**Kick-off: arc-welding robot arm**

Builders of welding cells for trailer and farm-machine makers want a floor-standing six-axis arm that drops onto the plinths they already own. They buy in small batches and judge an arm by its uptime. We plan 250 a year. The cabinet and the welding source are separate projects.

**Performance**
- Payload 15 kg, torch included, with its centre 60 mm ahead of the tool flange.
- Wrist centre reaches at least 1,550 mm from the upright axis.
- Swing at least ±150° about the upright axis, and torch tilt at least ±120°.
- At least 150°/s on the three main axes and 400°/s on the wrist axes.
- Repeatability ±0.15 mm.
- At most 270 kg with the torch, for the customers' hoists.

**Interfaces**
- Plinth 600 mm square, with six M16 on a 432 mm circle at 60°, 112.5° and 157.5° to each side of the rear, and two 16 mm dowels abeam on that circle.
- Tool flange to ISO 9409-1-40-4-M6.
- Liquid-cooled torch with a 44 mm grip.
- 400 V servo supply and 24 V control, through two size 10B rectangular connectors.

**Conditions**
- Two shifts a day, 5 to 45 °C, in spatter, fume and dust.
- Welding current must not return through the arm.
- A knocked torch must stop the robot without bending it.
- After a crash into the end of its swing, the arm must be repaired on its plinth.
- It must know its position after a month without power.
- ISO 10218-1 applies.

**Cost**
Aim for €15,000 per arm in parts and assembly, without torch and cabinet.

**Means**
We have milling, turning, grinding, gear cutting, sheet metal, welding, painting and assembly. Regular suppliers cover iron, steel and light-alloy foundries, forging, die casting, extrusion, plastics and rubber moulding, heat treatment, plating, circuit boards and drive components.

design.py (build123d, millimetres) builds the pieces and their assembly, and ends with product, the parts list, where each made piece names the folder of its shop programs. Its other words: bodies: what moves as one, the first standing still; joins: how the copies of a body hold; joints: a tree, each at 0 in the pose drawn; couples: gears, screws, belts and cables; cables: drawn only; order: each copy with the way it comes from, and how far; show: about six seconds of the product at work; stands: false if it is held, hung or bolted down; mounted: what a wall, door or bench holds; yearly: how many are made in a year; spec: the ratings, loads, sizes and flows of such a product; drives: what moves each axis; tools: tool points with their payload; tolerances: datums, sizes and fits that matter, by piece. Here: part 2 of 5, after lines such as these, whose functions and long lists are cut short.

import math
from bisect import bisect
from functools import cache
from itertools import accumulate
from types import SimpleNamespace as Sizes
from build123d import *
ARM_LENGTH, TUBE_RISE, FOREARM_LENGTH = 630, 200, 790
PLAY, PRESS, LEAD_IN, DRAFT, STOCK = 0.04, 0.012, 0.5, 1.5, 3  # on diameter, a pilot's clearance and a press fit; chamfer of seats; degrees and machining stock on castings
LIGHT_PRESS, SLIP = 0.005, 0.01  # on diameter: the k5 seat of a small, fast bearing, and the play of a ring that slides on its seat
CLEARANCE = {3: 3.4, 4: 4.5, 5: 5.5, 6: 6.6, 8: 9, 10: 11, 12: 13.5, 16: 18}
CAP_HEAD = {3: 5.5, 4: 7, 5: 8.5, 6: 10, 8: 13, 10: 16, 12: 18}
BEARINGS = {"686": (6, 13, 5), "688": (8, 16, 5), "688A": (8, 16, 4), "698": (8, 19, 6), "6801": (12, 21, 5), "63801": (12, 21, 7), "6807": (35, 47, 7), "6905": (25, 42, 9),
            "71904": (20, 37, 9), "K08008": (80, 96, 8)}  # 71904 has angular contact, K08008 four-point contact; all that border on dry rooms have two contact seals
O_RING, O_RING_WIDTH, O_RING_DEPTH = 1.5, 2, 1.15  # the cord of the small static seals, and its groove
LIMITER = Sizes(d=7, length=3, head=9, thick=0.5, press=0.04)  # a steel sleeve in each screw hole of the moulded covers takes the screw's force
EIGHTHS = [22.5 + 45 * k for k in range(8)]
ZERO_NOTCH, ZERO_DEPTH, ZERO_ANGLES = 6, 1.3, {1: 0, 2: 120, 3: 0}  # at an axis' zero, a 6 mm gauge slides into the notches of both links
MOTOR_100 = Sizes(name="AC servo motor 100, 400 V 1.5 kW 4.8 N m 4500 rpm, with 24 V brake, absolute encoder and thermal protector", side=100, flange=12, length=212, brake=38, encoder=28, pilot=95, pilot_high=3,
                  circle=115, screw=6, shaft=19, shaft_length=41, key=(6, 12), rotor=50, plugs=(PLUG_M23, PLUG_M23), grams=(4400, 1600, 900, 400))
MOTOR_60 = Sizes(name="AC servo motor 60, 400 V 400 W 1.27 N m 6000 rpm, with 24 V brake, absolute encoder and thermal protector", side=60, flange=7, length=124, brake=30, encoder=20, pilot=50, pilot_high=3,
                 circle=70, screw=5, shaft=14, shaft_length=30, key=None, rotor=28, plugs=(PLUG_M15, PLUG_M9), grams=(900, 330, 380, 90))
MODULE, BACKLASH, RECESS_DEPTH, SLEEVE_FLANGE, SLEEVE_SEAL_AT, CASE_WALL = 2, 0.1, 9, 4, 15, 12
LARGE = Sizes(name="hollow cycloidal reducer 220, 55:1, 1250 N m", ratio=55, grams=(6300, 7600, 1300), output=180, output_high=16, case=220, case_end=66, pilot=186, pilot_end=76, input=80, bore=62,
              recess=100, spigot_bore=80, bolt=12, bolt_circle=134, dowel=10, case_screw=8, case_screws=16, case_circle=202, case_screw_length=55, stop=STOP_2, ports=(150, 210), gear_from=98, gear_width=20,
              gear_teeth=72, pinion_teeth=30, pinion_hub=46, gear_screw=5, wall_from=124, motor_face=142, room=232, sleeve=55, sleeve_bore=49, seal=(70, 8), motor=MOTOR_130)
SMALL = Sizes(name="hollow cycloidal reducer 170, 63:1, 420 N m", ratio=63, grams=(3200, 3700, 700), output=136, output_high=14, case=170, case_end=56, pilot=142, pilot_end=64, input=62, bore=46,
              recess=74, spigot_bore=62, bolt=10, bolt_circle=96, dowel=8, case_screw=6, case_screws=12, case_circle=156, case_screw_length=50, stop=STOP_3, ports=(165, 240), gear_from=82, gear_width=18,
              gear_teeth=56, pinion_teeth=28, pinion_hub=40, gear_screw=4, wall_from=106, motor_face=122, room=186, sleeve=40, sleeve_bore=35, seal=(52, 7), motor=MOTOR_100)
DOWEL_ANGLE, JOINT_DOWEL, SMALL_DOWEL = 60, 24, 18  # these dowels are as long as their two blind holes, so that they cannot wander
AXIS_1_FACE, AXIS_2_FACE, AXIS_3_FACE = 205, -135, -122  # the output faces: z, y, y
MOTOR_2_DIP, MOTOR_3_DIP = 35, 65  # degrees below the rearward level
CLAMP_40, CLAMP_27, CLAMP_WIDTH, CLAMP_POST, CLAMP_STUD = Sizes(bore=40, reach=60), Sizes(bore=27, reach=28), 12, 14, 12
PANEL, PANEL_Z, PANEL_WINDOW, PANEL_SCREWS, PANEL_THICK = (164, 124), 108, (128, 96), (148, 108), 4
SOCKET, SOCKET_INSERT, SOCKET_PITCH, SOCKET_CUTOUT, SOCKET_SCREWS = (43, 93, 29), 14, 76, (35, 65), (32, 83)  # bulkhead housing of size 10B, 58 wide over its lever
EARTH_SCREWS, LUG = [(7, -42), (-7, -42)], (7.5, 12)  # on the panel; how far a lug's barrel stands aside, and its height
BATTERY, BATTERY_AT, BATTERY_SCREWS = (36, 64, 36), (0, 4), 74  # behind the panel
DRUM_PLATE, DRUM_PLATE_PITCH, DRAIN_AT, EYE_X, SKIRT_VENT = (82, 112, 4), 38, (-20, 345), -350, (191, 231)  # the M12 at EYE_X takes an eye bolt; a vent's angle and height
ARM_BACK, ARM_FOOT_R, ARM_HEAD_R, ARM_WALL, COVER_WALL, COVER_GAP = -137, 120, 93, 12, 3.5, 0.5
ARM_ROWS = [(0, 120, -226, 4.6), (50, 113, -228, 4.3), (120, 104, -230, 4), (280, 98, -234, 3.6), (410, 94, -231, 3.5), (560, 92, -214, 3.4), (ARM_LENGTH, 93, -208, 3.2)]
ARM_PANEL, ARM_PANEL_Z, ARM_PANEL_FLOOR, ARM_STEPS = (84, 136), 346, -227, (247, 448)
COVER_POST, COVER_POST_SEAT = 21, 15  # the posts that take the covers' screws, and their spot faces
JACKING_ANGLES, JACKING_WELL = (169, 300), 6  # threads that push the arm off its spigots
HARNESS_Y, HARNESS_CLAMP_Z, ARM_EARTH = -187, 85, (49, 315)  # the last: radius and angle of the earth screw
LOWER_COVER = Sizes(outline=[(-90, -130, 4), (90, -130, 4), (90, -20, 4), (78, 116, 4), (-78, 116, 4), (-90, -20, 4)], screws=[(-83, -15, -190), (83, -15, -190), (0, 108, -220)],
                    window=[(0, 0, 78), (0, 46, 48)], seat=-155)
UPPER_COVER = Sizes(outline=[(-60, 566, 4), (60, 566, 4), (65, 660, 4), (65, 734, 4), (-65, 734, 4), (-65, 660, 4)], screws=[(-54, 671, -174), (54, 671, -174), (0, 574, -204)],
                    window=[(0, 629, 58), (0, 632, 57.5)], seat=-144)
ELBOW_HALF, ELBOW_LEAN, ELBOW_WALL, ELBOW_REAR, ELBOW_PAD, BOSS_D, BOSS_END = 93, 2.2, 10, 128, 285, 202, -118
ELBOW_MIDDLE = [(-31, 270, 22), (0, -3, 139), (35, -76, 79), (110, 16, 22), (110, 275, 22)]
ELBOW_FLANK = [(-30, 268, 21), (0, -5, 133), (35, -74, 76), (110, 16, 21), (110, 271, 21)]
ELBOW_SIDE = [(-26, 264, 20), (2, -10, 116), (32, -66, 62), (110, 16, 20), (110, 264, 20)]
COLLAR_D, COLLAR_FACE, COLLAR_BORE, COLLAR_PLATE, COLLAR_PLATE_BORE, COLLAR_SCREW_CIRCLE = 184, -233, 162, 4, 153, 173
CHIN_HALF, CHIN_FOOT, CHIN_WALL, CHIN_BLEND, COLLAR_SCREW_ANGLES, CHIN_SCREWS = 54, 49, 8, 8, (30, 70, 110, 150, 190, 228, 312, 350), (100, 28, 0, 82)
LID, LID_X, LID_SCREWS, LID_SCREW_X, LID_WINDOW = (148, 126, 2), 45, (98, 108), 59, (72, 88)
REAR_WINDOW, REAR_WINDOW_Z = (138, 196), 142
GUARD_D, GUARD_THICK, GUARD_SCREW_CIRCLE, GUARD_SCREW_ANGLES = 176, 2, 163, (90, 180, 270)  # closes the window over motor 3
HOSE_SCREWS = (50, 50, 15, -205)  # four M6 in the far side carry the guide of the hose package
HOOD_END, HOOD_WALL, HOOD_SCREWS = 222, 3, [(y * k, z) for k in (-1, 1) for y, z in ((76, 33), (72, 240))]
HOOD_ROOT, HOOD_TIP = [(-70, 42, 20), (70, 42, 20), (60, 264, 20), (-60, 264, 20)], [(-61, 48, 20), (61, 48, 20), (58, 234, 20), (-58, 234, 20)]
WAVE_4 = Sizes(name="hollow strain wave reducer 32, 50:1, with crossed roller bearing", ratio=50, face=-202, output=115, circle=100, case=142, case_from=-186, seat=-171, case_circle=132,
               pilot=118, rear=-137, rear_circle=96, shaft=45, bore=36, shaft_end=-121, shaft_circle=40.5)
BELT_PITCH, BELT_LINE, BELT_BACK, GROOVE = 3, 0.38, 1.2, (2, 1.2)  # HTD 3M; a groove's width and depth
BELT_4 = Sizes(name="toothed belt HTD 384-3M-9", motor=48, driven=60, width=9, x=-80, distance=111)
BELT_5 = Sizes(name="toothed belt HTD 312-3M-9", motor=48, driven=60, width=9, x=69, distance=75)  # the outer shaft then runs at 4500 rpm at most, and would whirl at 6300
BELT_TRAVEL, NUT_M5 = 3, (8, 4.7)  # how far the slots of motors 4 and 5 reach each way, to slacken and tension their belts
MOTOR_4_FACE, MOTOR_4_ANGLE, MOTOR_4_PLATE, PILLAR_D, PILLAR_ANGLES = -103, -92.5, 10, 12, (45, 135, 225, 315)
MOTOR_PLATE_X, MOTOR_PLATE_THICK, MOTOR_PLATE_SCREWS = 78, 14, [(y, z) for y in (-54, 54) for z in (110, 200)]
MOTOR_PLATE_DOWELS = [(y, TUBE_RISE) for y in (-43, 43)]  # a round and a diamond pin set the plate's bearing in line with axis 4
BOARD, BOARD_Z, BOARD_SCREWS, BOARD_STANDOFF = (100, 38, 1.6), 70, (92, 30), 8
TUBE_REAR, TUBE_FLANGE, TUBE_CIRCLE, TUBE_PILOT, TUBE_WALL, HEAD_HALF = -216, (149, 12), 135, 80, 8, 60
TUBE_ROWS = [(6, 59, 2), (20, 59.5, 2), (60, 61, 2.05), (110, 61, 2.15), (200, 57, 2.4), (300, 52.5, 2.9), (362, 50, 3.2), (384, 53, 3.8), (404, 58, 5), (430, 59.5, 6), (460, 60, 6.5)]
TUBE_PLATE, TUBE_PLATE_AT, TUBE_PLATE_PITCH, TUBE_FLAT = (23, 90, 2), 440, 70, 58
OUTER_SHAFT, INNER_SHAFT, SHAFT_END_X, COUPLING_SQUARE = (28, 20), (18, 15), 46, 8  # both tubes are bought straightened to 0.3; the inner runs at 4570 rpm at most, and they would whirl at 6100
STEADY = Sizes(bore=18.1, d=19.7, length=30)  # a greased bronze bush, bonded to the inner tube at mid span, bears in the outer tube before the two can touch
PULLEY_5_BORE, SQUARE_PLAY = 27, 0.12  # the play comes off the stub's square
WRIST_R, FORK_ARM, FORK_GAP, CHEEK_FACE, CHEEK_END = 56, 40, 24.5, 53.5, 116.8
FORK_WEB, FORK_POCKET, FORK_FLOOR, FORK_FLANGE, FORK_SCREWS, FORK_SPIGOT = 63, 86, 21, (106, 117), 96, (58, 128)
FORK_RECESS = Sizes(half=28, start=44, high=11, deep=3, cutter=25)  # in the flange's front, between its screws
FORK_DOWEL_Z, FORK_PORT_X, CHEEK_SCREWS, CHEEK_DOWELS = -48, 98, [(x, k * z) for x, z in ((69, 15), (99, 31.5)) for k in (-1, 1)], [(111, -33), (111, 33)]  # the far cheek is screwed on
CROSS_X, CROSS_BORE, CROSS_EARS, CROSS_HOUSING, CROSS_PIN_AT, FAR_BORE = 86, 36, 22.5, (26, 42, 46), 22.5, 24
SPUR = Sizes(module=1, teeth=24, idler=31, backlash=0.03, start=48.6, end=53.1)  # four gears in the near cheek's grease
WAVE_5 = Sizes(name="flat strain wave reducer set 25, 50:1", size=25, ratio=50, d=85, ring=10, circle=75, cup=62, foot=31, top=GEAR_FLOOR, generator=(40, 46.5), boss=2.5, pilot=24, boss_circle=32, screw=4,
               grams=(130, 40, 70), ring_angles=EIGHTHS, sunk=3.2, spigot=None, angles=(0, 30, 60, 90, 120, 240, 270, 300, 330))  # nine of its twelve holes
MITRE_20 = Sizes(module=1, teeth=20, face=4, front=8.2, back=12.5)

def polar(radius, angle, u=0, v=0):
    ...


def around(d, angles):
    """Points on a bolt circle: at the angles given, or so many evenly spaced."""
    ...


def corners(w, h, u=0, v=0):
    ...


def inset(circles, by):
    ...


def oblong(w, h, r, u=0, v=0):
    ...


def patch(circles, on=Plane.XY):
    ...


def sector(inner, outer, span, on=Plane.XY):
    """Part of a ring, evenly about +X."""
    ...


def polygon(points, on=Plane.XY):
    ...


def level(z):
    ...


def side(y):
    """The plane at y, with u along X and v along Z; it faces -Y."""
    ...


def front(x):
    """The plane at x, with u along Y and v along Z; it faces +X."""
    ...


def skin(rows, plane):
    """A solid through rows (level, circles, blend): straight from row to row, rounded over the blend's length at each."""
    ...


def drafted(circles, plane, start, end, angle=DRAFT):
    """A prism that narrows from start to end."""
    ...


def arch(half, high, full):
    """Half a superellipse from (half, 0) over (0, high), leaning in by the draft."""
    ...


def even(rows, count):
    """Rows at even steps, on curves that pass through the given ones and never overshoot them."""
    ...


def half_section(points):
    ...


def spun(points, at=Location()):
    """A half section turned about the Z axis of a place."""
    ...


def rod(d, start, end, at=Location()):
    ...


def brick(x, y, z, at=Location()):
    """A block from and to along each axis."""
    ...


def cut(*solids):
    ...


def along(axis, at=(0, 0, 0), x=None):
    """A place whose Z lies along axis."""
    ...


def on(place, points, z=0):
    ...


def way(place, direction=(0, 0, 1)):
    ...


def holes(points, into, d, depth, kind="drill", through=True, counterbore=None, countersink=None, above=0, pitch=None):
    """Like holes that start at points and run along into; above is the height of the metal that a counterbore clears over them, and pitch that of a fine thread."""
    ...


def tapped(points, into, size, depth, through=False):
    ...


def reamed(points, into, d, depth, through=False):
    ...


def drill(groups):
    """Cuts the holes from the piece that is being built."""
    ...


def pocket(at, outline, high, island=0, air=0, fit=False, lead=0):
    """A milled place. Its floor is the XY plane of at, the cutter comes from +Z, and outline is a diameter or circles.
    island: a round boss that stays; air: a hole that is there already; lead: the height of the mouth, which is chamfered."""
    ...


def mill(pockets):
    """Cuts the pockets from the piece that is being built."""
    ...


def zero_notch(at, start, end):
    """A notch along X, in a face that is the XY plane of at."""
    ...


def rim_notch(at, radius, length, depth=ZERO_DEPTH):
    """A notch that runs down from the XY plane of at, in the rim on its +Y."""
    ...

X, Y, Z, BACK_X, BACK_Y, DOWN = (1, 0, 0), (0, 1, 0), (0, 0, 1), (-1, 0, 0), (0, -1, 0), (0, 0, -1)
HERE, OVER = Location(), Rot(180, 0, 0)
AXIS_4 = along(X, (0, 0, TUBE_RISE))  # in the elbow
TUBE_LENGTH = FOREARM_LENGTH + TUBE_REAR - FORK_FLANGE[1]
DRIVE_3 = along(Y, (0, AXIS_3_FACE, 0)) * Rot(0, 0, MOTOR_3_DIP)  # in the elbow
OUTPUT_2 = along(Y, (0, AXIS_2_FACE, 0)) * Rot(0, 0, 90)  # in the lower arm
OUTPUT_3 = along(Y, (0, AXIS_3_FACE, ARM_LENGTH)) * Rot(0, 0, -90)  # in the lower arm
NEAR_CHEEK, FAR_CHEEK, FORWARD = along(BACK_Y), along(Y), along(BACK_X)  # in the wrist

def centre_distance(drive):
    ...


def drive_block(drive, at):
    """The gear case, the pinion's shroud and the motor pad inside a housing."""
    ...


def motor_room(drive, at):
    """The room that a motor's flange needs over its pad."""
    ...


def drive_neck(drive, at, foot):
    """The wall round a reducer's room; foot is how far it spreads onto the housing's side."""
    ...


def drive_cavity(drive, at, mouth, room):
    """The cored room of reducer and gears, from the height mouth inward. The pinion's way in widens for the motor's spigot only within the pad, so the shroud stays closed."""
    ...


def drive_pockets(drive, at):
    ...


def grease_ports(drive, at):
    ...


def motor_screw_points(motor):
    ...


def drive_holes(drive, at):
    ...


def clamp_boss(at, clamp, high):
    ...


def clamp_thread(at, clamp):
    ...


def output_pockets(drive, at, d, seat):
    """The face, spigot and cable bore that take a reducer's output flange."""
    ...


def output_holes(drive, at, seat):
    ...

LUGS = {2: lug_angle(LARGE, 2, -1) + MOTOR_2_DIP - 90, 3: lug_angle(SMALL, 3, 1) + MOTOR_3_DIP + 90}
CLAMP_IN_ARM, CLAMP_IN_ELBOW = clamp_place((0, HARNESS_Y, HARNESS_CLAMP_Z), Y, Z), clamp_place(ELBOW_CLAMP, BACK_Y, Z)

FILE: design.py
# ---------------------------------------------------------------- Lower arm and its covers
@cache
def arm_skin(wall=0, floor=0):
    """The lower arm's outside, or what lies a wall inside it; floor moves its flat side. The sections lean toward the middle, for draft at the ends."""
    def end(centre, radius, sign, face, full):
        return [(centre + sign * (radius - wall) * math.sqrt(1 - f * f), (radius - wall) * f, (ARM_BACK - face - wall - floor) * f ** 0.62, 2.4 + (full - 2.4) * f) for f in (0.12, 0.22, 0.35, 0.5, 0.65, 0.8, 0.92)]

    rows = [*end(0, ARM_FOOT_R, -1, *ARM_ROWS[0][2:]), *((z, half - wall, ARM_BACK - face - wall - floor, full) for z, half, face, full in ARM_ROWS), *end(ARM_LENGTH, ARM_HEAD_R, 1, *ARM_ROWS[-1][2:])[::-1]]
    return Solid.make_loft([Pos(0, ARM_BACK - floor, z) * Rot((z - 300) / 200, 0, 0) * Wire([arch(half, -deep, full), Edge.make_line((-half, 0), (half, 0))]) for z, half, deep, full in even(rows, 40)])


def cover_zone(cover, by):
    return skin([(-120, inset(cover.outline, by + 1), 0), (-240, inset(cover.outline, by - 1.5), 0)], side)


@cache
def arm_body():
    under = COVER_WALL + COVER_GAP
    with BuildPart() as body:
        add(arm_skin())
        for cover in (LOWER_COVER, UPPER_COVER):
            cut(cover_zone(cover, 0) - arm_skin(under, -1))
        cut(drafted(oblong(ARM_PANEL[0] - 4, ARM_PANEL[1] - 4, 7, 0, ARM_PANEL_Z), side, ARM_PANEL_FLOOR, -240, -15))
        for z, sign in zip(ARM_STEPS, (-1, 1)):
            cut(Solid.extrude(polygon([(-240, z - sign * 6), (ARM_PANEL_FLOOR - 1.5, z), (ARM_PANEL_FLOOR - 3 + 5 * (sign + 1), z + sign * 84), (-240, z + sign * 84)], front(-70)), (140, 0, 0)))
        for axis, drive, at, radius, back in ARM_RINGS:
            spigot, face, ring = drive.recess / 2 + STOCK, drive.output / 2 - 1, -0.5
            add(spun([(0, ARM_BACK - back - 2), (radius, ARM_BACK - back - 2), (radius - 0.6, ring), (face + 0.5, ring), (face, STOCK), (spigot + 1, STOCK), (spigot, STOCK + 4), (0, STOCK + 4)], at), clean=False)
            lug = [sector(face + 4 + by, radius - 1 - by, drive.stop.lug - 2 * by, level(z)).outer_wire() for z, by in ((ring - 0.5, 0), (drive.output_high - 2, 0.4))]
            add(at * Rot(0, 0, LUGS[axis]) * Solid.make_loft(lug, ruled=True), clean=False)
    return body.part


ARM_RINGS = [(2, LARGE, OUTPUT_2, ARM_FOOT_R - 7, AXIS_2_FACE), (3, SMALL, OUTPUT_3, ARM_HEAD_R - COVER_WALL - 1, AXIS_3_FACE)]
ARM_JOINTS = [(LARGE, OUTPUT_2, LOWER_COVER, AXIS_2_FACE - LOWER_COVER.seat), (SMALL, OUTPUT_3, UPPER_COVER, AXIS_3_FACE - UPPER_COVER.seat)]
JACKING_THREADS = [tapped(on(at, around(drive.bolt_circle, JACKING_ANGLES), -JACKING_WELL), way(at, DOWN), 8, seat + 5 - JACKING_WELL, True) for drive, at, _, seat in ARM_JOINTS]


def jacking_wells(beyond=0):
    return [rod(16, -JACKING_WELL, STOCK + 5 + beyond, at * Pos(u, v)) for drive, at, *_ in ARM_JOINTS for u, v in around(drive.bolt_circle, JACKING_ANGLES)]


def arm_windows(beyond=0):
    return [Solid.extrude(patch(cover.window, side(-165)), (0, -70 - beyond, 0)) for cover in (LOWER_COVER, UPPER_COVER)]


@cache
def arm_room():
    with BuildPart() as room:
        add(arm_skin(ARM_WALL, ARM_WALL - 1))
        for window in arm_windows():
            add(window, clean=False)
        for drive, at, cover, seat in ARM_JOINTS:
            cut(spun([(0, 0), (drive.case / 2 + 20, 0), (drive.case / 2 + 6, -seat - 4), (0, -seat - 4)], at), *(rod(COVER_POST, 140 if x else -y - 16, 245, along(BACK_Y, (x, 0, z))) for x, z, y in cover.screws))
            add(rod(drive.spigot_bore - 2 * STOCK, -seat - 8, STOCK + 5, at), clean=False)
    return room.part


def arm_pockets():
    return [*(p for drive, at, _, seat in ARM_JOINTS for p in output_pockets(drive, at, drive.output + 2, seat)),
            *(zero_notch(along(Y, at.position) * Rot(0, 0, ZERO_ANGLES[axis]) * Pos(0, 0, -0.5), radius - 12, radius) for axis, _, at, radius, _ in ARM_RINGS),
            pocket(along(Y, (0, ARM_BACK - 17, -ARM_FOOT_R - 4)), oblong(60, 20, 9.5), 20)]  # a flat where the gate was, under the cover


ARM_EARTH_AT = OUTPUT_2 * Rot(0, 0, ARM_EARTH[1]) * Pos(ARM_EARTH[0], 0, LOWER_COVER.seat - AXIS_2_FACE - 3) * OVER


def harness_holes():
    """The thread of the harness clamp, and the lower arm's earth screw."""
    inward = way(ARM_EARTH_AT, DOWN)
    return [tapped([(0, AXIS_2_FACE, HARNESS_CLAMP_Z)], BACK_Y, 8, AXIS_2_FACE - LOWER_COVER.seat + 5, True), holes(on(ARM_EARTH_AT, [(0, 0)], 2), inward, 21, 2, "spot face"), tapped(on(ARM_EARTH_AT, [(0, 0)]), inward, 4, 9)]


def arm_holes():
    posts = [(x, y, z) for cover in (LOWER_COVER, UPPER_COVER) for x, z, y in cover.screws]
    return [*(h for drive, at, _, seat in ARM_JOINTS for h in output_holes(drive, at, seat)), holes([(x, y - 30, z) for x, y, z in posts], Y, COVER_POST_SEAT, 30, "spot face"), tapped(posts, Y, 5, 10), *harness_holes()]


def make_lower_arm():
    with BuildPart() as arm:
        add(arm_body(), clean=False)
        cut(arm_room(), *jacking_wells())
        mill(arm_pockets())
        drill([*arm_holes(), *JACKING_THREADS])
    return arm.part


def cover_room(cover):
    """What lies inside a cover, between its screw bosses."""
    return arm_skin(COVER_WALL, -1) - [spun([(0, -y), (6.5, -y), (7.5, 60 - y), (0, 60 - y)], along(BACK_Y, (x, 0, z))) for x, z, y in cover.screws]


def cover_pins(cover):
    """The screw holes, with their wells."""
    return [spun([(0, 0), (LIMITER.d / 2, 0), (LIMITER.d / 2, LIMITER.length), (4.8, LIMITER.length), (5.4, 50), (0, 50)], along(BACK_Y, (x, y, z))) for x, z, y in cover.screws]


def cover_lip():
    """The upper cover reaches over the arm's head."""
    r = ARM_HEAD_R
    return [spun([(r - 3, AXIS_3_FACE - 2), (r - 0.8, AXIS_3_FACE - 2), (r - 0.5, ARM_BACK), (r - 3.3, ARM_BACK)], along(Y, (0, 0, ARM_LENGTH))) & drafted(oblong(132, 60, 2, 0, ARM_LENGTH + 80), side, -140, -115)]


def make_arm_cover(cover):
    with BuildPart() as shell:
        add(arm_skin() & cover_zone(cover, COVER_GAP))
        cut(cover_room(cover))
        if cover is UPPER_COVER:
            add(cover_lip(), clean=False)
        cut(*cover_pins(cover))
    return shell.part


# ---------------------------------------------------------------- Elbow housing
def elbow_plane(y):
    """The elbow's sides lean in toward the top."""
    return Plane((0, y, 0), x_dir=X, z_dir=Vector(BACK_Y).rotate(Axis.X, ELBOW_LEAN * y / ELBOW_HALF))


def chin_outline(by=0, top=150):
    return inset([(-CHIN_HALF + 14, CHIN_FOOT + 15, 14), (0, CHIN_FOOT + 14, 14), (CHIN_HALF - 14, CHIN_FOOT + 15, 14), (CHIN_HALF - 14, top, 14), (-CHIN_HALF + 14, top, 14)], by)


@cache
def elbow_body():
    collar, face = COLLAR_D / 2, COLLAR_FACE - STOCK
    flank = [(ELBOW_HALF, inset(ELBOW_SIDE, 9), 0), (ELBOW_HALF, ELBOW_SIDE, 5), (55, ELBOW_FLANK, 26)]
    with BuildPart() as nose:
        add(spun([(0, face), (collar, face), (collar - 1, -140), (collar - 12, -30), (0, -30)], AXIS_4 * Rot(0, 0, -90)))
        add(skin([(face, chin_outline(), 0), (-70, chin_outline(-5), 0)], front))
        fillet(nose.edges(Select.NEW), CHIN_BLEND)
    with BuildPart() as body:
        add(skin([*((-y, c, b) for y, c, b in flank), (0, ELBOW_MIDDLE, 0), *flank[::-1]], elbow_plane))
        add(spun([(0, 70), (BOSS_D / 2 + 1.5, 70), (BOSS_D / 2, -BOSS_END, 1.5), (0, -BOSS_END)], along(BACK_Y)))
        fillet(body.edges(Select.NEW), 3)
        add(nose.part, clean=False)
    return body.part


def elbow_windows(beyond=0):
    """The openings under the lid, under the rear cover, and round motor 3."""
    return [Solid.extrude(patch(oblong(*LID_WINDOW, 12, LID_SCREW_X), level(255)), (0, 0, 44 + beyond)), Solid.extrude(patch(oblong(*REAR_WINDOW, 22, 0, REAR_WINDOW_Z), front(100)), (34 + beyond, 0, 0)),
            Solid.extrude(patch([(0, 0, 74), (*polar(150, -MOTOR_3_DIP), 72)], side(AXIS_3_FACE + SMALL.motor_face + STOCK - 1)), (0, 96 + beyond, 0)) - clamp_boss(CLAMP_IN_ELBOW, CLAMP_27, 30)]


@cache
def elbow_room():
    wall, face, seat = ELBOW_WALL, COLLAR_FACE - STOCK - 1, WAVE_4.seat - STOCK
    flank = [(ELBOW_HALF - wall, inset(ELBOW_SIDE, wall + 6), 0), (ELBOW_HALF - wall - 6, inset(ELBOW_SIDE, wall - 1), 0), (45, inset(ELBOW_FLANK, wall + 1), 0)]
    with BuildPart() as room:
        add(skin([*((-y, c, b) for y, c, b in flank), *flank[::-1]], elbow_plane))
        add(motor_room(SMALL, DRIVE_3), clean=False)
        cut(brick((-110, 190), (-150, 150), (ELBOW_PAD - 14, 320)), brick((ELBOW_REAR - 14, 200), (-149, 149), (0, 319)))
        for block in (drive_neck(SMALL, DRIVE_3, 36), *drive_block(SMALL, DRIVE_3)):
            cut(block)
        cut(clamp_boss(CLAMP_IN_ELBOW, CLAMP_27, 30))
        cut(*(Solid.extrude(patch([(y, z, 10), (1.8 * y, z, 14)], front(MOTOR_PLATE_X - 22)), (22 + 2, 0, 0)) for y, z in MOTOR_PLATE_SCREWS if z != TUBE_RISE))
        cut(*(Solid.extrude(patch([(y, z, 9), (2.2 * y, z, 14)], front(MOTOR_PLATE_X - 22)), (22 + 2, 0, 0)) for y, z in MOTOR_PLATE_DOWELS))  # the upper bosses take a dowel beside their screw
        add(spun([(0, face), (COLLAR_BORE / 2 + 0.5, face), (COLLAR_BORE / 2, seat), (WAVE_4.pilot / 2 - STOCK, seat), (WAVE_4.pilot / 2 - STOCK, seat + 20), (74, seat + 26), (68, -20), (0, -20)], AXIS_4), clean=False)
        chin = Solid.extrude(patch(chin_outline(CHIN_WALL, 170), front(face + 0.5)), (160, 0, 0))
        add(chin - [brick((seat + 0.5, seat + 22), ys, (126, 200)) for ys in ((-60, -36), (36, 60))], clean=False)
        for more in (*elbow_windows(), drive_cavity(SMALL, DRIVE_3, BOSS_END - AXIS_3_FACE - 1, SMALL.room)):
            add(more, clean=False)
    return room.part


WAVE_4_SCREW_ANGLES = [a for a in range(15, 360, 30) if a not in (255, 285)]
COLLAR_SCREWS = [*(polar(COLLAR_SCREW_CIRCLE / 2, a, 0, TUBE_RISE) for a in COLLAR_SCREW_ANGLES), *corners(*CHIN_SCREWS)]
FAR_SIDE = elbow_plane(ELBOW_HALF).location * OVER
GUARD_AT, GUARD_SCREWS = FAR_SIDE * Rot(0, 0, MOTOR_3_DIP), around(GUARD_SCREW_CIRCLE, GUARD_SCREW_ANGLES)
FAR_SIDE_THREADS = [tapped(on(GUARD_AT, GUARD_SCREWS), way(FAR_SIDE, DOWN), 4, ELBOW_WALL + 1, True), tapped(on(FAR_SIDE, corners(*HOSE_SCREWS)), way(FAR_SIDE, DOWN), 6, ELBOW_WALL + 1, True)]


def elbow_pockets():
    return [*drive_pockets(SMALL, DRIVE_3), pocket(AXIS_4 * Pos(0, 0, COLLAR_FACE) * OVER, [(0, 0, COLLAR_D / 2 + 3), (-40, 138, 20), (40, 138, 20)][::-1], STOCK + 1, air=COLLAR_BORE - 20),
            pocket(AXIS_4 * Pos(0, 0, WAVE_4.seat) * OVER, WAVE_4.case + 6, STOCK + 1, air=WAVE_4.pilot - 2 * STOCK),
            pocket(AXIS_4 * Pos(0, 0, WAVE_4.seat + 22) * OVER, WAVE_4.pilot, 23, air=WAVE_4.pilot - 2 * STOCK, fit=True, lead=22),
            pocket(Pos(LID_X - 20, 0, ELBOW_PAD), oblong(LID[0] + 42, 190, 10), 14), pocket(along(X, (ELBOW_REAR, 0, 150)), oblong(200, 310, 20), 6),
            *(pocket(along(X, (MOTOR_PLATE_X, 1.02 * y, z)), 27, STOCK) for y, z in MOTOR_PLATE_SCREWS), *(pocket(along(X, (MOTOR_PLATE_X, y, z)), 24, STOCK) for y, z in MOTOR_PLATE_DOWELS),
            zero_notch(along(Y, (0, BOSS_END, 0)) * Rot(0, 0, ZERO_ANGLES[3]) * OVER, SMALL.room / 2, BOSS_D / 2 + 1)]


def elbow_holes():
    return [*drive_holes(SMALL, DRIVE_3), tapped(on(AXIS_4, around(WAVE_4.case_circle, WAVE_4_SCREW_ANGLES), WAVE_4.seat), X, 5, 12), tapped([(COLLAR_FACE, y, z) for y, z in COLLAR_SCREWS], X, 3, 8),
            tapped(on(HERE, corners(*LID_SCREWS, LID_SCREW_X), ELBOW_PAD), DOWN, 3, 8), tapped([(ELBOW_REAR, y, z) for y, z in HOOD_SCREWS], BACK_X, 5, 11),
            tapped([(MOTOR_PLATE_X, y, z) for y, z in MOTOR_PLATE_SCREWS], BACK_X, 6, 13), reamed([(MOTOR_PLATE_X, y, z) for y, z in MOTOR_PLATE_DOWELS], BACK_X, 6, SMALL_DOWEL / 2), clamp_thread(CLAMP_IN_ELBOW, CLAMP_27)]


def make_elbow_housing():
    with BuildPart() as elbow:
        add(elbow_body(), clean=False)
        cut(elbow_room())
        mill(elbow_pockets())
        drill([*elbow_holes(), grease_ports(SMALL, DRIVE_3), *FAR_SIDE_THREADS])
    return elbow.part


HOOD_POSTS, HOOD_SEAT = [along(X, (0, y, z)) for y, z in HOOD_SCREWS], ELBOW_REAR + LIMITER.length


def hood_rows(by):
    """Sections of the rear cover's wall, from its root to short of its tip."""
    return [(ELBOW_REAR + f * (HOOD_END - ELBOW_REAR), [(a + (u - a) * f, b + (v - b) * f, r - by) for (a, b, r), (u, v, _) in zip(HOOD_ROOT, HOOD_TIP)], 0) for f in (0, 0.2, 0.4, 0.6, 0.8)]


def hood_outside():
    ears = [spun([(0, ELBOW_REAR), (10.6, ELBOW_REAR), (8.8, HOOD_END + 1, 1), (0, HOOD_END + 1)], at) for at in HOOD_POSTS]
    return skin([*hood_rows(0), (HOOD_END, HOOD_TIP, 4), (HOOD_END, inset(HOOD_TIP, 8), 0)], front) + ears

def hood_room():
    posts = [drafted([(y, z, 8.8), (y + math.copysign(12, y), z - 18 * (z < TUBE_RISE), 5)], front, HOOD_END, ELBOW_REAR - 1, 1.1) for y, z in HOOD_SCREWS]
    return skin([*hood_rows(HOOD_WALL), (HOOD_END - HOOD_WALL, inset(HOOD_TIP, HOOD_WALL), 0)], front) - posts


def hood_wells():
    return [spun([(0, ELBOW_REAR), (LIMITER.d / 2, ELBOW_REAR), (LIMITER.d / 2, HOOD_SEAT), (4.8, HOOD_SEAT), (6.5, HOOD_END + 4), (0, HOOD_END + 4)], at) for at in HOOD_POSTS]


def make_rear_cover():
    with BuildPart() as hood:
        add(hood_outside())
        cut(hood_room())
        cut(*hood_wells())
    return hood.part


# ---------------------------------------------------------------- Arm tube
@cache
def tube_skin(wall=0, start=0, end=500):
    rows = [(s, half - wall, full) for s, half, full in TUBE_ROWS if start <= s <= end]
    return Solid.make_loft([Plane((-s, 0, 0), x_dir=Z, z_dir=BACK_X) * Wire([arch(half, half, full), arch(half, -half, full)]) for s, half, full in even(rows, 36)])


TUBE_PAD = along(BACK_Y, (-TUBE_PLATE_AT, -HEAD_HALF, 0))


@cache
def tube_body():
    flange, thick = TUBE_FLANGE[0] / 2, TUBE_FLANGE[1]
    with BuildPart() as body:
        add(tube_skin())
        for sign in (-1, 1):
            cut(drafted(oblong(190, 70, 10, -130), side, sign * TUBE_FLAT, sign * 70, -30))
        add(spun([(0, -STOCK), (flange, -STOCK), (flange, thick + 1.8), (0, thick + 4)], FORWARD * Rot(0, 0, 90)), clean=False)
        add(TUBE_PAD * drafted(oblong(TUBE_PLATE[0] + 4, TUBE_PLATE[1] + 4, 4), level, -14, 2, 3), clean=False)
    return body.part


@cache
def tube_room():
    with BuildPart() as room:
        add(tube_skin(TUBE_WALL, 20, 404))
        add(rod(TUBE_PILOT - 2 * STOCK, -STOCK - 1, 30, FORWARD), clean=False)
        add(spun([(0, 400), (44, 400), (40, 425), (FORK_SPIGOT[0] / 2 - STOCK, 437), (FORK_SPIGOT[0] / 2 - STOCK, TUBE_LENGTH + STOCK + 1), (0, TUBE_LENGTH + STOCK + 1)], FORWARD), clean=False)
    return room.part


TUBE_SCREW_ANGLES = EIGHTHS


def tube_pockets():
    head = FORWARD * Pos(0, 0, TUBE_LENGTH)
    return [pocket(FORWARD * OVER, TUBE_FLANGE[0] + 4, STOCK + 1, air=TUBE_PILOT - 2 * STOCK), pocket(FORWARD * Pos(0, 0, 6) * OVER, TUBE_PILOT, 7, air=TUBE_PILOT - 2 * STOCK, fit=True, lead=6),
            pocket(head, oblong(2 * HEAD_HALF + 10, 2 * HEAD_HALF + 10, 16), STOCK + 1), pocket(head * Pos(0, 0, -30), FORK_SPIGOT[0], 31, air=FORK_SPIGOT[0] - 2 * STOCK, fit=True, lead=30),
            pocket(TUBE_PAD, oblong(TUBE_PLATE[0] + 14, TUBE_PLATE[1] + 14, 10), STOCK), rim_notch(along(X) * Rot(0, 0, 180), TUBE_FLANGE[0] / 2, TUBE_FLANGE[1] + 3)]


def tube_holes():
    return [holes(on(FORWARD, around(TUBE_CIRCLE, TUBE_SCREW_ANGLES)), BACK_X, CLEARANCE[6], TUBE_FLANGE[1] + 3), reamed(on(FORWARD, around(TUBE_CIRCLE, [180])), BACK_X, 6, TUBE_FLANGE[1] + 3, True),
            tapped(on(FORWARD, corners(FORK_SCREWS, FORK_SCREWS), TUBE_LENGTH), X, 6, 16), reamed([(-TUBE_LENGTH, 0, FORK_DOWEL_Z)], X, 6, 12), tapped(on(TUBE_PAD, around(TUBE_PLATE_PITCH, (90, 270))), Y, 3, 7)]


TUBE_SCREW_SEAT = (TUBE_CIRCLE - CAP_HEAD[6] - 2, TUBE_FLANGE[1], 5)  # the flange's front is faced from this diameter out


def make_arm_tube():
    d, start, width = TUBE_SCREW_SEAT
    with BuildPart() as tube:
        add(tube_body(), clean=False)
        cut(tube_room())
        mill(tube_pockets())
        cut(spun([(d / 2, start), (d, start), (d, start + width), (d / 2, start + width)], FORWARD))
        drill(tube_holes())
    return tube.part


# ---------------------------------------------------------------- Plates and lids
def make_connector_panel():
    with BuildPart() as panel:
        with BuildSketch():
            RectangleRounded(*PANEL, 8)
            with GridLocations(SOCKET_PITCH, 0, 2, 1):
                RectangleRounded(*SOCKET_CUTOUT, 3, mode=Mode.SUBTRACT)
        extrude(amount=PANEL_THICK)
        drill(panel_holes())
    return panel.part


SOCKETS = [Pos(k * SOCKET_PITCH / 2, 0, PANEL_THICK) for k in (-1, 1)]


def panel_holes():
    return [holes(on(HERE, corners(*PANEL_SCREWS), PANEL_THICK), DOWN, CLEARANCE[5], PANEL_THICK),
            tapped([*(p for at in SOCKETS for p in on(at, corners(*SOCKET_SCREWS))), *on(HERE, EARTH_SCREWS, PANEL_THICK), *on(Pos(*BATTERY_AT), around(BATTERY_SCREWS, (90, 270)), PANEL_THICK)], DOWN, 4, PANEL_THICK, True)]


def sunk(points, size, thick):
    """Holes for ISO 10642 screws in the top of a plate."""
    return holes(on(HERE, points, thick), DOWN, CLEARANCE[size], thick, countersink=2.24 * size)


def drum_plate_holes():
    return [sunk(around(DRUM_PLATE_PITCH, (90, 270)), 4, DRUM_PLATE[2])]


def tube_plate_holes():
    return [sunk(around(TUBE_PLATE_PITCH, (90, 270)), 3, TUBE_PLATE[2])]


def lid_holes():
    return [sunk(corners(*LID_SCREWS, LID_SCREW_X - LID_X), 3, LID[2])]


def make_plate(size, radius, screw_holes):
    with BuildPart() as plate:
        with BuildSketch():
            RectangleRounded(size[0], size[1], radius)
        extrude(amount=size[2])
        drill(screw_holes)
    return plate.part


def make_drum_plate():
    return make_plate(DRUM_PLATE, 1.5, drum_plate_holes())


def make_tube_plate():
    return make_plate(TUBE_PLATE, 1.5, tube_plate_holes())


def make_top_lid():
    return make_plate(LID, 6, lid_holes())


def collar_plate_holes():
    return [sunk(COLLAR_SCREWS, 3, COLLAR_PLATE)]


def make_collar_plate():
    with BuildPart() as plate:
        with BuildSketch() as outline:
            add(patch(chin_outline()))
            with Locations((0, TUBE_RISE)):
                Circle(COLLAR_D / 2)
                Circle(COLLAR_PLATE_BORE / 2, mode=Mode.SUBTRACT)
            with Locations((0, TUBE_RISE - COLLAR_PLATE_BORE / 2)):
                RectangleRounded(ZERO_NOTCH, ZERO_NOTCH, 1, mode=Mode.SUBTRACT)
            fillet([v for v in outline.vertices() if abs(abs(v.X) - CHIN_HALF) < 0.01 and v.Y > TUBE_RISE - COLLAR_D / 2], CHIN_BLEND)
        extrude(amount=COLLAR_PLATE)
        drill(collar_plate_holes())
    return plate.part


def guard_holes():
    return [holes(on(HERE, GUARD_SCREWS, GUARD_THICK), DOWN, CLEARANCE[4], GUARD_THICK)]


def make_elbow_guard():
    r, motor = GUARD_D / 2, centre_distance(SMALL)
    with BuildPart() as guard:
        extrude(patch([(0, 0, r), (motor - 28, 8 - r, 8), (motor, 0, -MOTOR_100.side / 2 - 7), (motor - 28, r - 8, 8)]), GUARD_THICK, dir=Z)
        drill(guard_holes())
    return guard.part


# ---------------------------------------------------------------- Gears and sleeves of the main joints
def tooth_gap(module, teeth, backlash):
    """One flank of the gap that lies on +X, as (radius, angle) from the root's rounding to beyond the tip, and the root's radius."""
    pitch = module * teeth / 2
    base, root = pitch * math.cos(math.radians(20)), pitch - 1.25 * module
    involute = lambda r: math.tan(a := math.acos(min(base / r, 1))) - a
    start = pitch - 0.9 * module
    radii = [start + (pitch + 1.05 * module - start) * k / 4 for k in range(5)]
    return [(r, math.degrees((math.pi * module / 2 + backlash) / (2 * pitch) + involute(r) - involute(pitch))) for r in radii], root


def gap_outline(module, teeth, backlash):
    flank, root = tooth_gap(module, teeth, backlash)
    left, right = ([Vector(polar(r, sign * a)) for r, a in flank] for sign in (1, -1))
    floor = [Vector(root, max(left[0].Y - 0.34 * module, 0.02 * module) * sign) for sign in (1, -1)]
    beyond = Vector(flank[-1][0] + module, 0)
    return Wire([Edge.make_spline(left), Edge.make_line(left[-1], beyond), Edge.make_line(beyond, right[-1]), Edge.make_spline(right), Edge.make_tangent_arc(floor[1], BACK_Y, right[0]),
                 Edge.make_line(*floor), Edge.make_tangent_arc(floor[0], Y, left[0])])


def cut_spur_teeth(teeth, start, end, module=MODULE, backlash=BACKLASH):
    gap = Solid.extrude(level(start - module / 2) * Face(gap_outline(module, teeth, backlash)), (0, 0, end - start + module))
    cut(*(Rot(0, 0, 360 * (k + 0.5) / teeth) * gap for k in range(teeth)))


def gear_screw_points(drive):
    return around((drive.input + drive.bore) / 2, 6)


def centre_gear_section(drive):
    tip, bore, width, well = MODULE * (drive.gear_teeth + 2) / 2, drive.sleeve / 2 + 1.5, drive.gear_width, drive.input / 2 + 6
    return [(bore, 4), (drive.input / 2, 4), (drive.input / 2, 0, LEAD_IN), (tip, 0, 0.5), (tip, width, 0.5), (well, width, 0.5), (well, width - 6), (bore, width - 6, 0.5)]


def centre_gear_holes(drive):
    return [holes(on(HERE, gear_screw_points(drive), drive.gear_width - 6), DOWN, CLEARANCE[drive.gear_screw], drive.gear_width - 10)]


def make_centre_gear(drive):
    with BuildPart() as gear:
        revolve(half_section(centre_gear_section(drive)), Axis.Z)
        drill(centre_gear_holes(drive))
        cut_spur_teeth(drive.gear_teeth, 0, drive.gear_width)
    return gear.part


def pinion_length(drive):
    return drive.motor_face - drive.gear_from - 6


def pinion_section(drive):
    tip, bore, hub, width, length = MODULE * (drive.pinion_teeth + 2) / 2, drive.motor.shaft / 2, drive.pinion_hub / 2, drive.gear_width + 2, pinion_length(drive)
    return [(bore, 0, LEAD_IN), (tip, 0, 0.5), (tip, width, 0.5), (hub, width), (hub, length, 0.5), (bore, length, LEAD_IN)]


def pinion_holes(drive):
    return [tapped([(drive.pinion_hub / 2, 0, pinion_length(drive) - 7)], BACK_X, 6, drive.pinion_hub / 2 - drive.motor.key[1], True)]


def make_pinion(drive):
    width, top = drive.motor.key
    with BuildPart() as pinion:
        revolve(half_section(pinion_section(drive)), Axis.Z)
        cut(brick((0, top + 0.3), (-width / 2, width / 2), (0, pinion_length(drive))))  # DIN 6885 keyway
        drill(pinion_holes(drive))
        cut_spur_teeth(drive.pinion_teeth, 0, drive.gear_width + 2)
    return pinion.part


def sleeve_screw_points(drive):
    return around((drive.spigot_bore + drive.sleeve) / 2 + 0.5, 4)


def sleeve_section(drive):
    bore, outside, flange, length = drive.sleeve_bore / 2, drive.sleeve / 2, (drive.recess - PLAY) / 2, drive.motor_face
    return [(bore, 0, 1.5), (flange, 0, LEAD_IN), (flange, SLEEVE_FLANGE, LEAD_IN), (outside, SLEEVE_FLANGE), (outside, length, 1), (bore, length, 1)]


def sleeve_holes(drive):
    return [holes(on(HERE, sleeve_screw_points(drive)), Z, CLEARANCE[4], SLEEVE_FLANGE)]


def make_turned(section, cross_holes=(), flats=()):
    """A turned piece, its flats and its holes."""
    with BuildPart() as piece:
        revolve(half_section(section), Axis.Z)
        if flats:
            mill(flats)
        if cross_holes:
            drill(cross_holes)
    return piece.part


def make_cable_sleeve(drive):
    return make_turned(sleeve_section(drive), sleeve_holes(drive))


# ---------------------------------------------------------------- Axis 4 and the wrist motors' drives
def pulley_radius(teeth):
    return teeth * BELT_PITCH / math.pi / 2 - BELT_LINE


def groove_points(teeth):
    return around(2 * (pulley_radius(teeth) - GROOVE[1]) + GROOVE[0], teeth)


def make_pulley(section, teeth, start, end, cross_holes=(), flats=()):
    with BuildPart() as pulley:
        add(make_turned(section, cross_holes, flats))
        cut(*(rod(GROOVE[0], start, end, Pos(u, v)) for u, v in groove_points(teeth)))
    return pulley.part


def radial_screws(radius, bore, z, size=4):
    """Two set-screw holes at a right angle."""
    return [tapped([(*polar(radius, a), z)], (*(-round(c) for c in polar(1, a)), 0), size, radius - bore + 0.6, True) for a in (0, 90)]


PULLEY_4_X, PULLEY_4_HUB, PULLEY_5_X, PULLEY_5_HUB, PULLEY_WIDTH = WAVE_4.rear + 2, 53, SHAFT_END_X - 20, 40, 11
PULLEY_4_WEB = Sizes(bore=34, thick=5, well=47)  # six M3 draw it against the end of the reducer's hollow shaft
PULLEY_4_GRIP, PULLEY_4_SCREWS = WAVE_4.shaft_end - PULLEY_4_X, around(WAVE_4.shaft_circle, 6)
PULLEY_4_TEETH = (BELT_4.x - PULLEY_4_X - PULLEY_WIDTH / 2, BELT_4.x - PULLEY_4_X + PULLEY_WIDTH / 2)
PULLEY_5_TEETH = (BELT_5.x - PULLEY_5_X - PULLEY_WIDTH / 2, BELT_5.x - PULLEY_5_X + PULLEY_WIDTH / 2)


def pulley_4_section():
    (start, end), tip, hub, grip = PULLEY_4_TEETH, pulley_radius(BELT_4.driven), PULLEY_4_HUB / 2, PULLEY_4_GRIP
    well, bore, seat = PULLEY_4_WEB.well / 2, PULLEY_4_WEB.bore / 2, grip + PULLEY_4_WEB.thick
    return [(WAVE_4.shaft / 2, 0, LEAD_IN), (hub, 0, 0.5), (hub, start), (tip, start), (tip, end), (well, end, 0.5), (well, seat), (bore, seat), (bore, grip), (WAVE_4.shaft / 2, grip)]


def pulley_4_holes():
    return [holes(on(HERE, PULLEY_4_SCREWS, PULLEY_4_GRIP), Z, CLEARANCE[3], PULLEY_4_WEB.thick)]


def make_axis_4_pulley():
    return make_pulley(pulley_4_section(), BELT_4.driven, *PULLEY_4_TEETH, pulley_4_holes())


def pulley_5_section():
    (start, end), tip, hub, shoulder = PULLEY_5_TEETH, pulley_radius(BELT_5.driven), PULLEY_5_HUB / 2, MOTOR_PLATE_X - PULLEY_5_X
    seat, width = journal("6807", LIGHT_PRESS), BEARINGS["6807"][2]
    return [(PULLEY_5_BORE / 2, 0, LEAD_IN), (hub, 0, 0.5), (hub, start), (tip, start), (tip, end), (19, end), (19, shoulder), (seat, shoulder), (seat, shoulder + width, LEAD_IN), (PULLEY_5_BORE / 2, shoulder + width, 0.5)]


def pulley_5_holes():
    return radial_screws(PULLEY_5_HUB / 2, PULLEY_5_BORE / 2, 8, 5)[1:]


def make_axis_5_pulley():
    return make_pulley(pulley_5_section(), BELT_5.driven, *PULLEY_5_TEETH, pulley_5_holes())


def axis_4_flange_section():
    outside, thick, pilot = TUBE_FLANGE[0] / 2, WAVE_4.face - TUBE_REAR, (TUBE_PILOT - PLAY) / 2
    return [(20, -5, 0.5), (pilot, -5, LEAD_IN), (pilot, 0), (outside, 0, 0.5), (outside, thick + 3, 0.5), (WAVE_4.output / 2 + PLAY / 2, thick + 3, LEAD_IN), (WAVE_4.output / 2 + PLAY / 2, thick), (20, thick, 0.5)]


def axis_4_flange_holes():
    thick = WAVE_4.face - TUBE_REAR
    return [holes(on(HERE, around(WAVE_4.circle, 12)), Z, CLEARANCE[5], thick, counterbore=(10, 6)), tapped(on(HERE, around(TUBE_CIRCLE, TUBE_SCREW_ANGLES)), Z, 6, thick + 3, True),
            reamed(on(HERE, around(TUBE_CIRCLE, [180])), Z, 6, 9)]


def make_axis_4_flange():
    return make_turned(axis_4_flange_section(), axis_4_flange_holes())


def pillar_section():
    length = MOTOR_4_FACE - WAVE_4.rear
    return [(CLEARANCE[5] / 2, 0), (PILLAR_D / 2, 0, 0.5), (PILLAR_D / 2, length, 0.5), (CLEARANCE[5] / 2, length)]


def make_pillar():
    return make_turned(pillar_section())


MOTOR_4_AT = Pos(*polar(BELT_4.distance, MOTOR_4_ANGLE))  # off the middle, to leave its plugs room in the chin
MOTOR_4_OUTLINE = [(0, 0, 57), (-42, -53, -10), (-30, -BELT_4.distance - 23, 8), (21, -BELT_4.distance - 23, 8), (40, -55, -10)]
MOTOR_PLATE_OUTLINE = [(-54, 0, 10), (-48, -26, -12), (-48, -62, -12), (-54, -90, 10), (-46, -145, 6), (46, -145, 6), (54, -90, 10), (48, -62, -12), (48, -26, -12), (54, 0, 10), (24, 26, 10), (-24, 26, 10)]


def belt_slot(u, v, d):
    return [(u, v + k * BELT_TRAVEL, d / 2) for k in (-1, 1)]


def motor_4_plate_pockets():
    thick = MOTOR_4_PLATE
    return [pocket(Pos(0, 0, -0.5), PULLEY_4_HUB + 7, thick + 1), pocket(MOTOR_4_AT * Pos(0, 0, thick + 0.5) * OVER, MOTOR_60.pilot, thick + 1, fit=True, lead=thick + 0.5),
            *(pocket(Pos(0, 0, -0.5), belt_slot(u, v, CLEARANCE[5]), thick + 1) for u, v in around(WAVE_4.rear_circle, PILLAR_ANGLES))]


def motor_4_plate_holes():
    return [tapped(on(MOTOR_4_AT, motor_screw_points(MOTOR_60)), Z, 5, MOTOR_4_PLATE, True)]


def make_motor_4_plate():
    with BuildPart() as plate:
        extrude(patch(MOTOR_4_OUTLINE), MOTOR_4_PLATE, dir=Z)
        mill(motor_4_plate_pockets())
        drill(motor_4_plate_holes())
    return plate.part


BOARD_POINTS = corners(*BOARD_SCREWS, 0, BOARD_Z - TUBE_RISE)
MOTOR_5_SCREWS, NUT_SEAT = [(u, v - BELT_5.distance) for u, v in motor_screw_points(MOTOR_60)], 6  # its nuts slide in pockets


def motor_plate_pockets():
    """The fork's bearing locates the outer shaft; the rear one floats in this plate."""
    thick, (_, bearing, width) = MOTOR_PLATE_THICK, BEARINGS["6807"]
    deep = width + FLOAT
    return [pocket(Pos(0, 0, thick - 4), MOTOR_60.pilot, 5, fit=True, lead=4), pocket(Pos(0, 0, deep - 1), bearing - 4, thick), pocket(Pos(0, 0, deep) * OVER, bearing + SLIP, deep + 1, fit=True, lead=deep),
            pocket(Pos(0, 0, -0.5), belt_slot(0, -BELT_5.distance, MOTOR_60.pilot + 0.1), thick + 1), *(pocket(Pos(0, 0, NUT_SEAT - 0.5), belt_slot(u, v, CLEARANCE[5]), thick) for u, v in MOTOR_5_SCREWS),
            *(pocket(Pos(u, v, NUT_SEAT) * OVER, oblong(NUT_M5[0] + 0.2, 10 + 2 * BELT_TRAVEL, 2.6), NUT_SEAT + 0.5) for u, v in MOTOR_5_SCREWS)]


def motor_plate_holes():
    thick = MOTOR_PLATE_THICK
    return [holes([(y, z - TUBE_RISE, thick) for y, z in MOTOR_PLATE_SCREWS], DOWN, CLEARANCE[6], thick), tapped(on(HERE, BOARD_POINTS, thick), DOWN, 3, 8),
            tapped(on(HERE, motor_screw_points(MOTOR_60), thick), DOWN, 5, thick, True), reamed([(y, z - TUBE_RISE, 0) for y, z in MOTOR_PLATE_DOWELS], Z, 6, SMALL_DOWEL / 2)]


def make_wrist_motor_plate():
    with BuildPart() as plate:
        extrude(patch(MOTOR_PLATE_OUTLINE), MOTOR_PLATE_THICK, dir=Z)
        mill(motor_plate_pockets())
        drill(motor_plate_holes())
    return plate.part


def make_encoder_board():
    with BuildPart() as board:
        with BuildSketch():
            RectangleRounded(BOARD[0], BOARD[1], 2)
            with Locations(corners(*BOARD_SCREWS)):
                Circle(1.6, mode=Mode.SUBTRACT)
        extrude(amount=BOARD[2])
    return board.part


COUPLING_X, COUPLING_D, COUPLING_LENGTH, COUPLING_SOCKET = SHAFT_END_X + 2, 24, 40, 14


def coupling_section():
    bore, socket = MOTOR_60.shaft / 2, COUPLING_SQUARE / 2 + 0.1
    return [(socket, 0, 1), (COUPLING_D / 2, 0, 0.5), (COUPLING_D / 2, COUPLING_LENGTH, 0.5), (bore, COUPLING_LENGTH, LEAD_IN), (bore, COUPLING_SOCKET), (socket, COUPLING_SOCKET)]


def coupling_holes():
    return radial_screws(COUPLING_D / 2, MOTOR_60.shaft / 2, COUPLING_LENGTH - 10)[:1]


def make_coupling():
    with BuildPart() as coupling:
        add(make_turned(coupling_section(), coupling_holes()))
        with BuildSketch():
            Rectangle(COUPLING_SQUARE, COUPLING_SQUARE)
        extrude(amount=COUPLING_SOCKET, mode=Mode.SUBTRACT)
    return coupling.part


# ---------------------------------------------------------------- The long shafts; Z runs rearward from the mitre gears' apex
SHAFT_END = FOREARM_LENGTH + SHAFT_END_X - CROSS_X
OUTER_NOSE, OUTER_BEARING, OUTER_PINS, INNER_BEARINGS, FLOAT = 19.5, 33, 23, (CROSS_HOUSING[0], SHAFT_END - 45), 1
STUB = Sizes(collar=14.5, step=2, plug=15.5, length=25, pin=13)  # a stub is pressed and pinned into each end of the inner tube
INNER_ENDS = (INNER_BEARINGS[0] + BEARINGS["6801"][2] + 2 * STUB.step, INNER_BEARINGS[1] - 2 * STUB.step)
STUB_PINS = (INNER_ENDS[0] + STUB.pin, INNER_ENDS[1] - STUB.pin)


def journal(number, over=PRESS):
    """The radius of a seat in a bearing: m5, unless its oversize is given."""
    return (BEARINGS[number][0] + over) / 2


def outer_shaft_section():
    """The inner shaft's front bearing is pressed in and locates it; the rear one floats."""
    outside, bore, (_, seat, deep), (nose, tail) = OUTER_SHAFT[0] / 2, OUTER_SHAFT[1] / 2, BEARINGS["6801"], INNER_BEARINGS
    shoulder, pulley, hub, seat, slide = OUTER_BEARING + BEARINGS["6905"][2], SHAFT_END - 20, PULLEY_5_BORE / 2 - 0.01, (seat - PRESS) / 2, (seat + SLIP) / 2
    return [(seat, OUTER_NOSE, LEAD_IN), (journal("6905"), OUTER_NOSE, LEAD_IN), (journal("6905"), shoulder), (outside, shoulder), (outside, pulley), (hub, pulley), (hub, SHAFT_END, LEAD_IN),
            (seat + 0.2, SHAFT_END, LEAD_IN), (seat + 0.2, tail + deep + FLOAT + 1), (slide, tail + deep + FLOAT), (slide, tail - FLOAT), (bore, tail - FLOAT),
            (bore, nose + deep), (seat, nose + deep)]


def flat(radius, angle, z, length, width=16):
    """A flat on a shaft along Z, radius from its axis."""
    return pocket(Rot(0, 0, angle) * along(X, (radius, 0, z)), oblong(2 * width, length, min(length / 2 - 0.1, 4)), 4)


def cross_pin_hole(d, radius, z):
    return [reamed([(radius, 0, z)], BACK_X, d, 2 * radius, True)]


def outer_shaft_flats():
    return [flat(PULLEY_5_BORE / 2 - 0.5, 90, SHAFT_END - 12, 7)]


def outer_shaft_holes():
    return cross_pin_hole(3, journal("6905"), OUTER_PINS)


def make_outer_shaft():
    return make_turned(outer_shaft_section(), outer_shaft_holes(), outer_shaft_flats())


def inner_shaft_section():
    (start, end), outside, bore, seat, deep = INNER_ENDS, INNER_SHAFT[0] / 2, INNER_SHAFT[1] / 2, STUB.plug / 2, STUB.length + 1
    return [(seat, start, 0.3), (outside, start), (outside, end), (seat, end, 0.3), (seat, end - deep), (bore, end - deep), (bore, start + deep), (seat, start + deep)]


def inner_shaft_holes():
    return [h for z in STUB_PINS for h in cross_pin_hole(3, INNER_SHAFT[0] / 2, z)]


def make_inner_shaft():
    return make_turned(inner_shaft_section(), inner_shaft_holes())


def steady_bush_section():
    start, end = ((sum(INNER_ENDS) + k * STEADY.length) / 2 for k in (-1, 1))
    return [(STEADY.bore / 2, start), (STEADY.d / 2, start, 0.3), (STEADY.d / 2, end, 0.3), (STEADY.bore / 2, end)]


def make_steady_bush():
    return make_turned(steady_bush_section())


def stub_plug(end, sign):
    """From a stub's bearing shoulder to the tip of its plug, which lies toward sign."""
    collar, flange, plug = STUB.collar / 2, INNER_SHAFT[0] / 2, STUB.plug / 2 + 0.015
    return [(collar, end - 2 * sign * STUB.step), (collar, end - sign * STUB.step), (flange, end - sign * STUB.step), (flange, end), (plug, end), (plug, end + sign * STUB.length, LEAD_IN), (0, end + sign * STUB.length)]


def front_stub_section():
    start, seat = INNER_BEARINGS[0], journal("6801", LIGHT_PRESS)
    return [(0, MITRE_20.front), (4, MITRE_20.front, LEAD_IN), (4, start), (seat, start, 0.3), (seat, start + BEARINGS["6801"][2]), *stub_plug(INNER_ENDS[0], 1)]


def front_stub_holes():
    return [*cross_pin_hole(3, 4, CROSS_PIN_AT), *cross_pin_hole(3, STUB.plug / 2 + 0.015, STUB_PINS[0])]


def make_front_stub():
    return make_turned(front_stub_section(), front_stub_holes())


def rear_stub_section():
    start, seat, width, end = INNER_BEARINGS[1], journal("6801", LIGHT_PRESS), BEARINGS["6801"][2], SHAFT_END + 1 + COUPLING_SOCKET
    return [*stub_plug(INNER_ENDS[1], -1)[::-1], (seat, start), (seat, start + width), (5.4, start + width + 1), (5.4, end, 1), (0, end)]


def rear_stub_holes():
    return cross_pin_hole(3, STUB.plug / 2 + 0.015, STUB_PINS[1])


def make_rear_stub():
    with BuildPart() as stub:
        add(make_turned(rear_stub_section(), rear_stub_holes()))
        with BuildSketch(level(SHAFT_END + 1)):
            Circle(INNER_SHAFT[0])
            Rectangle(COUPLING_SQUARE - SQUARE_PLAY, COUPLING_SQUARE - SQUARE_PLAY, mode=Mode.SUBTRACT)
        extrude(amount=COUPLING_SOCKET + 1, mode=Mode.SUBTRACT)
    return stub.part


# ---------------------------------------------------------------- Wrist fork: its root and near cheek are one piece, and the far cheek goes on after the tilting body
FORK_REAR, RETAINER_CIRCLE, RETAINER_THICK, RETAINER_ANGLES = along(X), 50, 2, (45, 135, 225, 315)
FORK_PLATE, EARS = oblong(2 * HEAD_HALF, 2 * HEAD_HALF, 13), [(0, CROSS_EARS, 4.7), (0, 0, CROSS_BORE / 2), (0, -CROSS_EARS, 4.7), (0, 0, CROSS_BORE / 2)]
MAIN_BEARING, MAIN_SEAT, MAIN_SHOULDER = (FORK_GAP, FORK_GAP + BEARINGS["K08008"][2]), BEARINGS["K08008"][1] - PRESS, 89
GEAR_PITCH = SPUR.module * (SPUR.teeth + SPUR.idler) / 2
GEAR_PINS = [(0, 0), (GEAR_PITCH, 0), (CROSS_X - GEAR_PITCH, 0)]
GEAR_ROOM = [(0, 0, WAVE_5.d / 2 + 1), (41, -35.6, -8), (CROSS_X, -CROSS_EARS, 5.5), (CROSS_X, 0, CROSS_BORE / 2 + 0.5), (CROSS_X, CROSS_EARS, 5.5), (41, 35.6, -8)]
GEAR_PLATE_SCREWS, GEAR_PLATE_DOWELS = [*around(100, (62, 108, 155, 205, 252, 298)), *((x, k * v) for x, v in ((48, 34), (80, 34), (109, 19)) for k in (-1, 1))], [(-50, 0), (111, 0)]
BELT_ROOM, BELT_COVER_SCREWS = [(0, 0, 44), (CROSS_X, 0, 21)], [*around(100, (72, 145, 215, 288)), *((x, k * v) for x, v in ((74, 33), (109, 19)) for k in (-1, 1))]
CHEEK_SCREW_SEAT, GEAR_SEAL = 38.5, inset(GEAR_ROOM, -1 - O_RING_WIDTH / 2)


def cheek_outline(rear=CHEEK_END):
    blend, corner = 12, 4.5
    x = math.sqrt((WRIST_R + blend) ** 2 - (FORK_ARM + blend) ** 2) + 0.2
    return [(0, 0, WRIST_R), (x, -FORK_ARM - blend, -blend), (rear - corner, corner - FORK_ARM, corner), (rear - corner, FORK_ARM - corner, corner), (x, FORK_ARM + blend, -blend)]


def fork_gap():
    """What is taken away between the cheeks, seen from the side."""
    r, edge, far = 6.5, 1.5, WRIST_R + 8
    half = [(-far, far, r), (FORK_POCKET - r, far, r), (FORK_POCKET - r, FORK_FLOOR + r, r), (FORK_WEB + edge, FORK_FLOOR - edge, -edge)]
    return [*((u, -v, r) for u, v, r in half), *half[::-1]]


def flange_notch():
    """Where a cheek and its cover pass through the fork's flange."""
    return oblong(50, 2 * FORK_ARM + 0.4, 9, FORK_FLANGE[1])


def flange_recess():
    r = FORK_RECESS
    return [(FORK_FLANGE[0] + r.deep - r.cutter / 2, k * r.half, r.cutter / 2) for k in (-1, 1)]

def seal_groove(circles):
    """The plan of an O-ring's groove along an outline."""
    return patch(inset(circles, -O_RING_WIDTH / 2)) - patch(inset(circles, O_RING_WIDTH / 2))
